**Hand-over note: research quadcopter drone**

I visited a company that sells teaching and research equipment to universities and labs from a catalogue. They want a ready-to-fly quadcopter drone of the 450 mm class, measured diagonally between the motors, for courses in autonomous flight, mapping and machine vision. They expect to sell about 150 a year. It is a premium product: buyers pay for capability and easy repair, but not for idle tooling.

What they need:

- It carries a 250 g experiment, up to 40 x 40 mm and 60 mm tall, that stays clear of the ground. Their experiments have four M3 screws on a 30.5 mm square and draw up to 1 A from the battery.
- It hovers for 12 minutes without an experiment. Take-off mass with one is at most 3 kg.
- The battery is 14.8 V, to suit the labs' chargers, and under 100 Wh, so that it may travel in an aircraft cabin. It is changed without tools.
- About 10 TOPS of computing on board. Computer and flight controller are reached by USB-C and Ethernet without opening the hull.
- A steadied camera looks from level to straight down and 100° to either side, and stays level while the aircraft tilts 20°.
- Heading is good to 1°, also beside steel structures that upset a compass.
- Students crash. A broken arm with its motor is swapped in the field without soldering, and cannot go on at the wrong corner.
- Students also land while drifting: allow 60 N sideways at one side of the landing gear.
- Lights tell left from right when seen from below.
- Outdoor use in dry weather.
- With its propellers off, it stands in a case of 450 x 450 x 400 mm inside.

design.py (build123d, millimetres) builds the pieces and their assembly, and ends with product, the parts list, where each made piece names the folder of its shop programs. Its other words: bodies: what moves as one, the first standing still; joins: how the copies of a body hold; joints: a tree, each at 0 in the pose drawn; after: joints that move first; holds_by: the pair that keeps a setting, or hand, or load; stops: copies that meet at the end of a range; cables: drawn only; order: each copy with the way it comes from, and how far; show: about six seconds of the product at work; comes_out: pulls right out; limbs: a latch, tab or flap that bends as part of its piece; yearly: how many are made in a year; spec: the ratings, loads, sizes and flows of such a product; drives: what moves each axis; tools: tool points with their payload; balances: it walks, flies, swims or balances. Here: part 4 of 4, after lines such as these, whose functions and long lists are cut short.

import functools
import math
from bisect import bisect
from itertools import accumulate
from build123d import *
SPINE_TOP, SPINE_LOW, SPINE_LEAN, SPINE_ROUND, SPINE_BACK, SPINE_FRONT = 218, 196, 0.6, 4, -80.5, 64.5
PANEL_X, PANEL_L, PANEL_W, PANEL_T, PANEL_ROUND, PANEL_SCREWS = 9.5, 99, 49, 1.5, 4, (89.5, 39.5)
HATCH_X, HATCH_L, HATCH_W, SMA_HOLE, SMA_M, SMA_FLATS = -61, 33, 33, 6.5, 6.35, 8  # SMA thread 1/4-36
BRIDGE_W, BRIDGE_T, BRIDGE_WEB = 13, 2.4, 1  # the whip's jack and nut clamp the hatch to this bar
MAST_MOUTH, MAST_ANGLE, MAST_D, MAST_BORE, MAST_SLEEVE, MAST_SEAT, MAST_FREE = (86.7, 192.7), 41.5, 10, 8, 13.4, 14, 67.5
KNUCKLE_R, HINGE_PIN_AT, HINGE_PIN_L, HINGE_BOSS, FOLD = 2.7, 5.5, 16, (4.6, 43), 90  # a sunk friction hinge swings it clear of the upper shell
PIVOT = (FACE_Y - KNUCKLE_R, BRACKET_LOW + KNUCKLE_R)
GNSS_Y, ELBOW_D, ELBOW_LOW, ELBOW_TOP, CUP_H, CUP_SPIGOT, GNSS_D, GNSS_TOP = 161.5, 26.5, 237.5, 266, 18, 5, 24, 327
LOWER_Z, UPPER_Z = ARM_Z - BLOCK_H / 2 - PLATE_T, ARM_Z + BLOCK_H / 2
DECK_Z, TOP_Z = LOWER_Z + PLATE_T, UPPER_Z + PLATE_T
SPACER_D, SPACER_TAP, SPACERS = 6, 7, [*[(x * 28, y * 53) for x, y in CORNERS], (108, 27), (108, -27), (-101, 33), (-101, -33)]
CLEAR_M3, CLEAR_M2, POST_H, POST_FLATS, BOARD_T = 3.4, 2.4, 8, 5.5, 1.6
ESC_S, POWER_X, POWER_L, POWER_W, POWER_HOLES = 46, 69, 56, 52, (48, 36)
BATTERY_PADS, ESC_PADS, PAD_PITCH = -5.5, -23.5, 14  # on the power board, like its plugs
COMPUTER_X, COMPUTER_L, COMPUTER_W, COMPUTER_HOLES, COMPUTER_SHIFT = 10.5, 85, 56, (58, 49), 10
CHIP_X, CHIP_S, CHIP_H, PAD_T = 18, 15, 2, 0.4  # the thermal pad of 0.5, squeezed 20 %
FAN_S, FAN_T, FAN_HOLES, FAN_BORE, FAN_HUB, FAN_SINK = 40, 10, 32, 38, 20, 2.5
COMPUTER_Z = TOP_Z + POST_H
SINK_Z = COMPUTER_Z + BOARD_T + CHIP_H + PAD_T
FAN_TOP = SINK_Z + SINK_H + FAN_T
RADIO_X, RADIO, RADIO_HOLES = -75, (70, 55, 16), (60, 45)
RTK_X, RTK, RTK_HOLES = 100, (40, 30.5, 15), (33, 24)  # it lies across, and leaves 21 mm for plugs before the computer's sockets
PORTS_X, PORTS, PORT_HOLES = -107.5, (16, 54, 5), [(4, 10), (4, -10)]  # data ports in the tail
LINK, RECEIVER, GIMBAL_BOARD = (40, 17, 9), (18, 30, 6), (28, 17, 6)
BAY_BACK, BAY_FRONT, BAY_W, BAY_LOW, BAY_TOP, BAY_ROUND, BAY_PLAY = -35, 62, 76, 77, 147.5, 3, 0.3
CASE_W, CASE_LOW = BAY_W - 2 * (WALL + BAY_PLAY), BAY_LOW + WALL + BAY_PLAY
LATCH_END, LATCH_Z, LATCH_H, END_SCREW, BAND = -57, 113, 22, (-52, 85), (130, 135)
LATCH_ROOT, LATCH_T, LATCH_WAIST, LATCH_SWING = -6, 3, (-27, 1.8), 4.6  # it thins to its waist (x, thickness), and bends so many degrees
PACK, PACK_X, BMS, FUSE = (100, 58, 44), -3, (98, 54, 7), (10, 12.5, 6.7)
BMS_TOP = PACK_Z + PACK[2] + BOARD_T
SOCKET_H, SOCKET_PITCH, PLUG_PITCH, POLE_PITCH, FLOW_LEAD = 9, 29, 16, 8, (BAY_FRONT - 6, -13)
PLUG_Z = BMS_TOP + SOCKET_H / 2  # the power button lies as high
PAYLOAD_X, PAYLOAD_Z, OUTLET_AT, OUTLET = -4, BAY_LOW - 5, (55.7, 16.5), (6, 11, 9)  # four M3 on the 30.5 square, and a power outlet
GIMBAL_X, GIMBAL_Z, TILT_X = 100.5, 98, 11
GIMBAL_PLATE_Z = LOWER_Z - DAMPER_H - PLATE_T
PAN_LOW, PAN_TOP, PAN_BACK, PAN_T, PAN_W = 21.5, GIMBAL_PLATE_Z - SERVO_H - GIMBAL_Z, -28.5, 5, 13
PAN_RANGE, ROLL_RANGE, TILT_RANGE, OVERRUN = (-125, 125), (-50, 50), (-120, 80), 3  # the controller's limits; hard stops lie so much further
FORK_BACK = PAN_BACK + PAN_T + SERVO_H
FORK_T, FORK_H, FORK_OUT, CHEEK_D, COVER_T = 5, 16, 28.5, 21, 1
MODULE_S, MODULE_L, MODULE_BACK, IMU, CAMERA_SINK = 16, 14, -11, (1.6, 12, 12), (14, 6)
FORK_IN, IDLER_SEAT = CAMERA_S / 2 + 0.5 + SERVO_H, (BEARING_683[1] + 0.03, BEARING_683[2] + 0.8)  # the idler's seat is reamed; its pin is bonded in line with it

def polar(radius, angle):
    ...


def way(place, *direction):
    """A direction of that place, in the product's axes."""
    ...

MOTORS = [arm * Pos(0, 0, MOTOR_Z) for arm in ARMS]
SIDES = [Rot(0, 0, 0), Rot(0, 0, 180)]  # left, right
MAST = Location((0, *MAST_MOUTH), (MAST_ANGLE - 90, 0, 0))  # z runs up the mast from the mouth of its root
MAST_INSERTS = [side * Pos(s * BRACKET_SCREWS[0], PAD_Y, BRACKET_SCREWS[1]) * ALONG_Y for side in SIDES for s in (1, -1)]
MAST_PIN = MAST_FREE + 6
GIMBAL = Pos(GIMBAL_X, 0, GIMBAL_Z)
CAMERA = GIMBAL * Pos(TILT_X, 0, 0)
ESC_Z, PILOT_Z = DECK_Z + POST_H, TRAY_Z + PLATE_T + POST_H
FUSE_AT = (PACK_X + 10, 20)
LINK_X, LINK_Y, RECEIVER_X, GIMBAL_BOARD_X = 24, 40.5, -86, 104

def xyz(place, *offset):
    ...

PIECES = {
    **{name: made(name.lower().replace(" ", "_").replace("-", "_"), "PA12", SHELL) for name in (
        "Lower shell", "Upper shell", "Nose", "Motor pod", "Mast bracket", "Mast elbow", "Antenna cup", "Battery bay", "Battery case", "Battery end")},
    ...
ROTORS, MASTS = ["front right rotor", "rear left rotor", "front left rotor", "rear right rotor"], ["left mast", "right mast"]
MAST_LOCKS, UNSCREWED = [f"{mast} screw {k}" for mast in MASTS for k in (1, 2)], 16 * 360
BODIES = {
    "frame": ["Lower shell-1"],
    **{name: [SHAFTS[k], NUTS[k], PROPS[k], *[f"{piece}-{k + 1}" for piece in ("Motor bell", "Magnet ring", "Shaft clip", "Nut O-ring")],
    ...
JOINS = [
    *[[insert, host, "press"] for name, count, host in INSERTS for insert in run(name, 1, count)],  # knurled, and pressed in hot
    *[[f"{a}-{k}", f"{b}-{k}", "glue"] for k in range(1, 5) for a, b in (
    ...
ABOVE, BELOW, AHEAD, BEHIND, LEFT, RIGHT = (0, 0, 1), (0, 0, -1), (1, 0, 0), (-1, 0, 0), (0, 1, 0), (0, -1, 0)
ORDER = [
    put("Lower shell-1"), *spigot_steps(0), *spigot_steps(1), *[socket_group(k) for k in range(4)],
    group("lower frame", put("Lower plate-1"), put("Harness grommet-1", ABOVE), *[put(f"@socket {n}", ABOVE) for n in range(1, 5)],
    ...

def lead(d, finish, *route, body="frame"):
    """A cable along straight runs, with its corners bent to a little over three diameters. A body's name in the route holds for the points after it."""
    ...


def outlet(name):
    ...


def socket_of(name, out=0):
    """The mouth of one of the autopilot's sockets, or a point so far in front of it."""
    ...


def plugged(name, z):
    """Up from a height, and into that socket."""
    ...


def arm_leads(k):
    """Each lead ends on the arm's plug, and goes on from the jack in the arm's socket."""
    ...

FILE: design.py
def mast_lead(k):
    """The loop between the hull's wall and the tie pays out 14 mm when the mast folds."""
    mast, s, x = SIDES[k] * MAST, 1 - 2 * k, TIED[0] - 0.6
    return lead(1.1, "black", MASTS[k], (0, s * GNSS_Y, ELBOW_TOP - 3), xyz(mast, 0, 0, (GNSS_Y - MAST_MOUTH[0]) / polar(1, MAST_ANGLE)[0]), xyz(mast, 0, 0, MAST_PIN + 7),
            xyz(mast, 0, 2, MAST_PIN), xyz(mast, 0, 0, MAST_PIN - 9),
                xyz(mast, 0, 0, -20), "frame", xyz(mast, 0, 0, -42), (0, s * 33, 165), (x, s * 33, 164.5), (x, s * TIED[1], 164.5), (x, s * TIED[1], 179), (18, s * 12, 179),
                        (28, s * 4, 186), (74, s * 27, 190), (RTK_X, s * 27, 191.5), (RTK_X, s * RTK[0] / 2, 191.5))


def down_the_pan_arm(side, inside=0):
    top, back = PAN_LOW + 5 + inside, PAN_BACK + 1.5 - inside
    return [(GIMBAL_X + inside, 5 * side, UPPER_Z - GIMBAL_BOARD[2]), (GIMBAL_X + inside, side, DECK_Z + 4), (GIMBAL_X + inside, side, GIMBAL_PLATE_Z + 4), "pan arm",
            *[xyz(GIMBAL, x, side, z) for x, z in ((inside, PAN_TOP - 4), (inside, top), (-17, top), (back, top), (back, inside))]]


def round_the_fork(side):
    return ["fork", *[xyz(GIMBAL, x, y, side) for x, y in ((FORK_BACK + 3.4, 0), (FORK_BACK + 3.4, -18), (FORK_BACK + FORK_T + 1.5, -FORK_IN - 3.6), (TILT_X, -FORK_IN - 3.6))]]


def port_lead(start, s, colour):
    """A flat lead from one of the computer's sockets, back under the boards to the tail."""
    mouth, y, low = COMPUTER_X + COMPUTER_SHIFT + COMPUTER_L / 2, s * (RECEIVER[1] / 2 + 1.3), TOP_Z + PORTS[2] / 2
    return lead(1, colour, (mouth - 8, start, COMPUTER_Z + 6.8), (mouth + 12, start, COMPUTER_Z + 6.8), (mouth + 12, start, low + 4), (30, y, low + 4), (-30, y, low), (PORTS_X + PORTS[0] / 2, y, low))


TIED = (SPACERS[2][0], SPACERS[2][1] - SPACER_D / 2 - 0.65)  # where leads run up a spacer, under its tie
PLUG_TOP, PLUGGED, UNDER = ESC_Z + BOARD_T + 4, PILOT_Z + BOARD_T + 2, TOP_Z + 4
CHIP_PLUGS = (COMPUTER_X - 20, COMPUTER_Z + BOARD_T + 4)
# Supply, all of it. The stop is the radio's kill command to the autopilot, and the battery's own switch.
#   Battery rail, 14.8 V (16.8 full), 25 A in hover, 71 A at full thrust and 88 A while all four rotors speed up: cells (150 A), two copper straps, 125 A fuse, management
#     board (120 A), socket and plug, 4 mm2 to the power board (95 A), through its shunt, 4 mm2 to the speed controller (4 x 40 A), three 18 AWG phases through each arm's
#     connector to its motor (17 A, 21 A peak). The pack and its leads, 14 milliohms, sag 1.2 V at that peak: 12.8 V are left when it is nearly empty.
#   Five outlets of that rail, each with its own fuse: left and right position lights (0.25 A), payload (2 A), video radio (1 A) and gimbal controller (2 A, time-lag). That drives the
#     three gimbal motors, and reads their encoders, the camera and the IMU on the camera's back by a harness through the hollow shafts; it unplugs behind the nose.
#   5 V, 5 A, first converter of the power board: the computer, and from it the fan, the modem and the Ethernet switch, 3 A in all, and 2 A for transmit bursts and USB.
#   5 V, 3 A, second converter: the autopilot alone (0.6 A), and from it, through a resettable fuse each, the RTK receiver, control receiver and flow sensor.
#   The autopilot sends four throttle signals to the speed controller, reads volts and amps from the power board, and talks to the computer and the gimbal controller.
#   Its sockets are keyed by their pins, so that no lead fits one with another pin-out: 3 serial, 4 serial with 5 V, 5 USB, 6 power, 7 speed controller.
#   The ports in the tail are the computer's Ethernet and USB, and the autopilot's USB.
#   Light, signal and 5 V leads are drawn as one strand with all their cores, the return among them, and straps as round leads of their thickness
#   Coaxial leads: two GNSS antennas to the RTK receiver, the front rod antennas to the video radio, the rear ones to the control receiver, the whip to the modem.
CABLES = [
    *[cable for k in range(4) for cable in arm_leads(k)], mast_lead(0), mast_lead(1),
    *[cable for s, colour in ((1, "red"), (-1, "black")) for cable in (
        lead(4, colour, (55.5, s * PAD_PITCH / 2, PLUG_Z + 5), (55.5, s * PAD_PITCH / 2, 147), (POWER_X + BATTERY_PADS, s * PAD_PITCH / 2, 162),
                (POWER_X + BATTERY_PADS, s * PAD_PITCH / 2, ESC_Z)),
        lead(4, colour, (POWER_X + ESC_PADS, s * PAD_PITCH / 2, ESC_Z + BOARD_T + 2), (ESC_S / 2 - 3, s * PAD_PITCH / 2, ESC_Z + BOARD_T + 2)))],
    lead(1.8, "black", (3 - ESC_S / 2, -4, PLUG_TOP), *plugged("speed controller", TOP_Z + 2)),
    lead(1.5, "red", (*outlet("autopilot"), PLUG_TOP), (*outlet("autopilot"), 180.5), (30, 14, 180.5), *plugged("power", 180.5)),
    lead(1.5, "blue", (*socket_of("computer"), PLUGGED), (*socket_of("computer", 5), PLUGGED), (-25, -30, PLUGGED), (CHIP_PLUGS[0], -14, PLUGGED), (CHIP_PLUGS[0], -14, CHIP_PLUGS[1])),
    lead(1.5, "blue", (RTK_X - 8, RTK[0] / 2, UNDER), (RTK_X - 8, 31, UNDER), *plugged("RTK", UNDER)),
    lead(1.5, "blue", (GIMBAL_BOARD_X - GIMBAL_BOARD[0] / 2, 6, 180), (76, 6, 180), (20, 17, 180), (-8, 37, 180), (-20, 37, UNDER), *plugged("gimbal", UNDER)),
    port_lead(0, 1, "green"), port_lead(-17.5, -1, "black"),
    lead(1.2, "black", (PORTS_X + 6, -5.5, TOP_Z + PORTS[2]), (PORTS_X + 6, -5.5, 194), *plugged("USB", 200)),
    lead(1.5, "red", (OUTLET_AT[0], 13, BAY_LOW + OUTLET[2]), (OUTLET_AT[0], 13, 163.5), (70, 22, 163.5), (70, 32, 163.5), (70, 32, 178.6), (*outlet("payload"), 178.6), (*outlet("payload"), PLUG_TOP)),
    lead(1.5, "blue", (socket_of("receiver", 6)[0], 5.5, TOP_Z + RECEIVER[2]), *plugged("receiver", 197)[1:]),
    lead(1.5, "blue", (*FLOW_LEAD, BAY_LOW), (*FLOW_LEAD, 163.5), (40, -10, 163.5), (24, -24, 163.5), (-12, -38, 163.5), (-12, -38, UNDER), *plugged("flow", UNDER)),
    lead(1.8, "red", (*outlet("computer"), PLUG_TOP), (*outlet("computer"), 179.5), (57, -9, 179.5), (57, -9, COMPUTER_Z)),
    lead(1.5, "red", (*outlet("radio"), PLUG_TOP), (*outlet("radio"), 179), (30, -8, 179), (-28, -8, 179), (-35, -8, 172), (RADIO_X + RADIO[0] / 2, -8, 170)),
    lead(1.5, "red", (*outlet("gimbal"), PLUG_TOP), (*outlet("gimbal"), 178.6), (80, 3, 178.6), (GIMBAL_BOARD_X - GIMBAL_BOARD[0] / 2, 3, 178.6)),
    lead(1.5, "green", (GIMBAL_BOARD_X - GIMBAL_BOARD[0] / 2, -2, 179.5), (64, -2, 179.5), (56, 8, TOP_Z + 2), (53, LINK_Y, TOP_Z + 2), (LINK_X + LINK[0] / 2, LINK_Y, TOP_Z + 4)),
    lead(1.5, "green", (LINK_X - LINK[0] / 2, LINK_Y, UNDER), (-10, LINK_Y, UNDER), (-16, LINK_Y, 178), (-30, 8, 177), (RADIO_X + RADIO[0] / 2, 6, 170)),
    *[lead(1.2, "green", (LINK_X - 15, s * (LINK_Y - 4), TOP_Z + LINK[2]), (LINK_X - 15, s * (LINK_Y - 4), 202), (CHIP_PLUGS[0] + 2, s * 30, 202), (CHIP_PLUGS[0] + 2, s * 17, 202),
            (CHIP_PLUGS[0] + 2, s * 17, CHIP_PLUGS[1])) for s in (1, -1)],
    lead(1.1, "black", (HATCH_X, 0, SPINE_TOP - PANEL_T - BRIDGE_WEB - 3), (HATCH_X, 0, 208.8), (-44, -22, 208.8), (-30, -30, 204), (-12, -LINK_Y, 194),
            (LINK_X - LINK[0] / 2, -LINK_Y, 189)),
    lead(1.2, "red", (CHIP_X - FAN_S / 2, 0, FAN_TOP - 5), (CHIP_PLUGS[0], 0, FAN_TOP - 5), (CHIP_PLUGS[0], 0, CHIP_PLUGS[1])),
    *[cable for side, end in ((0.85, -0.6), (1.35, 0.6)) for cable in (  # phases and encoder of each gimbal motor
        lead(0.5, "black", (GIMBAL_X + 1.5, end, UPPER_Z - GIMBAL_BOARD[2]), (GIMBAL_X + 1.5, end, GIMBAL_PLATE_Z - 0.5)),
        lead(0.5, "black", *down_the_pan_arm(side), xyz(GIMBAL, PAN_BACK + PAN_T + 0.5, 1.5, end)),
        lead(0.5, "black", *down_the_pan_arm(-side), *round_the_fork(-side), xyz(CAMERA, end, 0.5 - FORK_IN, -1.5)))],
    lead(1.1, "black", *down_the_pan_arm(0), *round_the_fork(0), "camera", xyz(CAMERA, 0, -8, 0)),
    lead(0.5, "blue", *down_the_pan_arm(0, 0.85), *round_the_fork(0.85), "camera", *[xyz(CAMERA, x, y, 0.85) for x, y in ((0, -9.5), (MODULE_BACK - IMU[0] / 2, -9.5), (MODULE_BACK - IMU[0] / 2, -IMU[1] / 2))]),
    *[lead(0.6, colour, (x, y, BMS_TOP - 10), (x, y, BMS_TOP + 2), *end, body="battery") for y in [PACK[1] / 2 + 0.3] for x, colour, end in (  # copper straps, 15 wide
        (FUSE_AT[0] + 20, "black", [(FUSE_AT[0] + 20, 25, BMS_TOP + 2), (FUSE_AT[0] + 20, 22, BMS_TOP)]), (FUSE_AT[0], "red", [(FUSE_AT[0], FUSE_AT[1] + FUSE[1] / 2, BMS_TOP + 2)]))],
    lead(0.6, "white", *[(FUSE_AT[0], y, z) for y, z in ((-PACK[1] / 2 - 0.3, BMS_TOP - 10), (-PACK[1] / 2 - 0.3, BMS_TOP + 2), (-25, BMS_TOP + 2), (-22, BMS_TOP))],
         body="battery"),  # balance leads and thermistor
]

GIMBAL_AXES = [("gimbal pan", "frame", "pan arm", GIMBAL, ABOVE, list(PAN_RANGE)), ("gimbal roll", "pan arm", "fork", GIMBAL, AHEAD, list(ROLL_RANGE)),
        ("gimbal tilt", "fork", "camera", CAMERA, RIGHT, list(TILT_RANGE))]
LATCHES = [("left latch", 1), ("right latch", -1)]
spin = lambda turns: {name: 360 * turns for name in ROTORS}

product = {
    "name": "Research quadcopter drone, 450 mm",
    "yearly": 150,
    "pieces": PIECES,
    "bodies": BODIES,
    "joins": JOINS,
    "joints": [
        *[{"name": name, "type": "hinge", "on": "frame", "moves": name, "at": xyz(MOTORS[k]), "axis": ABOVE if k < 2 else BELOW} for k, name in enumerate(ROTORS)],
        *[{"name": name, "type": "hinge", "on": parent, "moves": child, "at": xyz(place), "axis": axis, "range": span} for name, parent, child, place, axis, span in GIMBAL_AXES],
        # Two screws clamp a mast's bracket to the shell in flight; they come out only for service, and the spring pins then keep the mast wherever it is left.
        *[{"name": name, "type": "hinge", "on": "frame", "moves": name, "at": xyz(SIDES[k], 0, *PIVOT), "axis": way(SIDES[k], *BEHIND), "range": [0, FOLD],
           "after": {lock: UNSCREWED for lock in MAST_LOCKS[2 * k:2 * k + 2]}, "holds_by": [f"Hinge pin-{2 * k + 1}", f"Mast bracket-{k + 1}"]} for k, name in enumerate(MASTS)],
        *[{"name": name, "type": "screw", "on": "frame", "moves": name, "at": xyz(place), "axis": way(place, *ABOVE), "pitch": 0.4, "range": [0, UNSCREWED],
                "comes_out": True} for name, place in zip(MAST_LOCKS, MAST_INSERTS)],
        {"name": "battery", "type": "slide", "on": "frame", "moves": "battery", "at": [0, 0, LATCH_Z], "axis": BEHIND, "range": [0, 95], "comes_out": True,
                "after": {name: LATCH_SWING for name, _ in LATCHES}, "holds_by": ["Battery case-1", "Battery bay-1"]},
        {"name": "fan", "type": "hinge", "on": "frame", "moves": "fan", "at": [CHIP_X, 0, SINK_Z], "axis": ABOVE},  # its own motor turns it, and is not among the drives
    ],
    "limbs": [{"name": name, "of": "Battery case-1", "box": [[LATCH_END - 0.5, min(s * 32.8, s * 40), LATCH_Z - LATCH_H / 2 - 0.4],
            [LATCH_ROOT, max(s * 32.8, s * 40), LATCH_Z + LATCH_H / 2 + 0.4]],
               "at": [LATCH_ROOT, s * (CASE_W - LATCH_T) / 2, LATCH_Z], "axis": [0, 0, s], "range": [0, LATCH_SWING]} for name, s in LATCHES],
    "stops": [*[{"joint": name, "at": angle, "between": [f"Mast bracket-{k + 1}", shell]} for k, name in enumerate(MASTS) for angle,
            shell in ((0, "Upper shell-1"), (FOLD, "Lower shell-1"))],
              {"joint": "battery", "at": 0, "between": ["Battery end-1", "Battery bay-1"]}],
    "drives": [
        # 900 rpm/V gives 0.0106 N m/A: 0.15 N m at 14 A, 0.18 at the 17 A of full thrust, and 0.22 at 21 A for the moment of speeding up.
        *[{"joint": name, "by": [f"Motor stator-{k + 1}", f"Magnet ring-{k + 1}"], "rated": 0.15, "peak": 0.22, "speed": 9500 * 6} for k, name in enumerate(ROTORS)],
        # Direct drive by a stator of 13 x 2.7: 0.004 N m at 1.6 W of copper loss, and 0.01 at 10 W for a moment.
        *[{"joint": axis[0], "by": [f"Gimbal motor stator-{k + 1}", f"Gimbal motor rotor-{k + 1}"], "rated": 0.004, "peak": 0.01, "speed": 200} for k, axis in enumerate(GIMBAL_AXES)],
    ],
    "tools": [{"on": "Battery bay-1", "at": [PAYLOAD_X, 0, PAYLOAD_Z], "payload_kg": 0.25}],
    "balances": True,  # it flies; at rest it stands on its skids
    "cables": CABLES,
    "order": ORDER,
    "show": [{"move": spin(2), "seconds": 1},
             {"move": {**spin(7), "gimbal tilt": -90}, "seconds": 1.2, "steady": True},
             {"move": {**spin(13), "gimbal tilt": -30, "gimbal pan": 80}, "seconds": 1.4, "steady": True},
             {"move": {**spin(19), "gimbal pan": -80, "gimbal roll": 30}, "seconds": 1.4, "steady": True},
             {"move": {**spin(24), "gimbal tilt": 0, "gimbal pan": 0, "gimbal roll": 0}, "seconds": 1.2, "steady": True}],
    "spec": {"grams": 2180, "volts": 14.8, "watts": 365, "run_hours": 0.2, "use": "aircraft, outdoor, dry", "rpm": 6000},
}
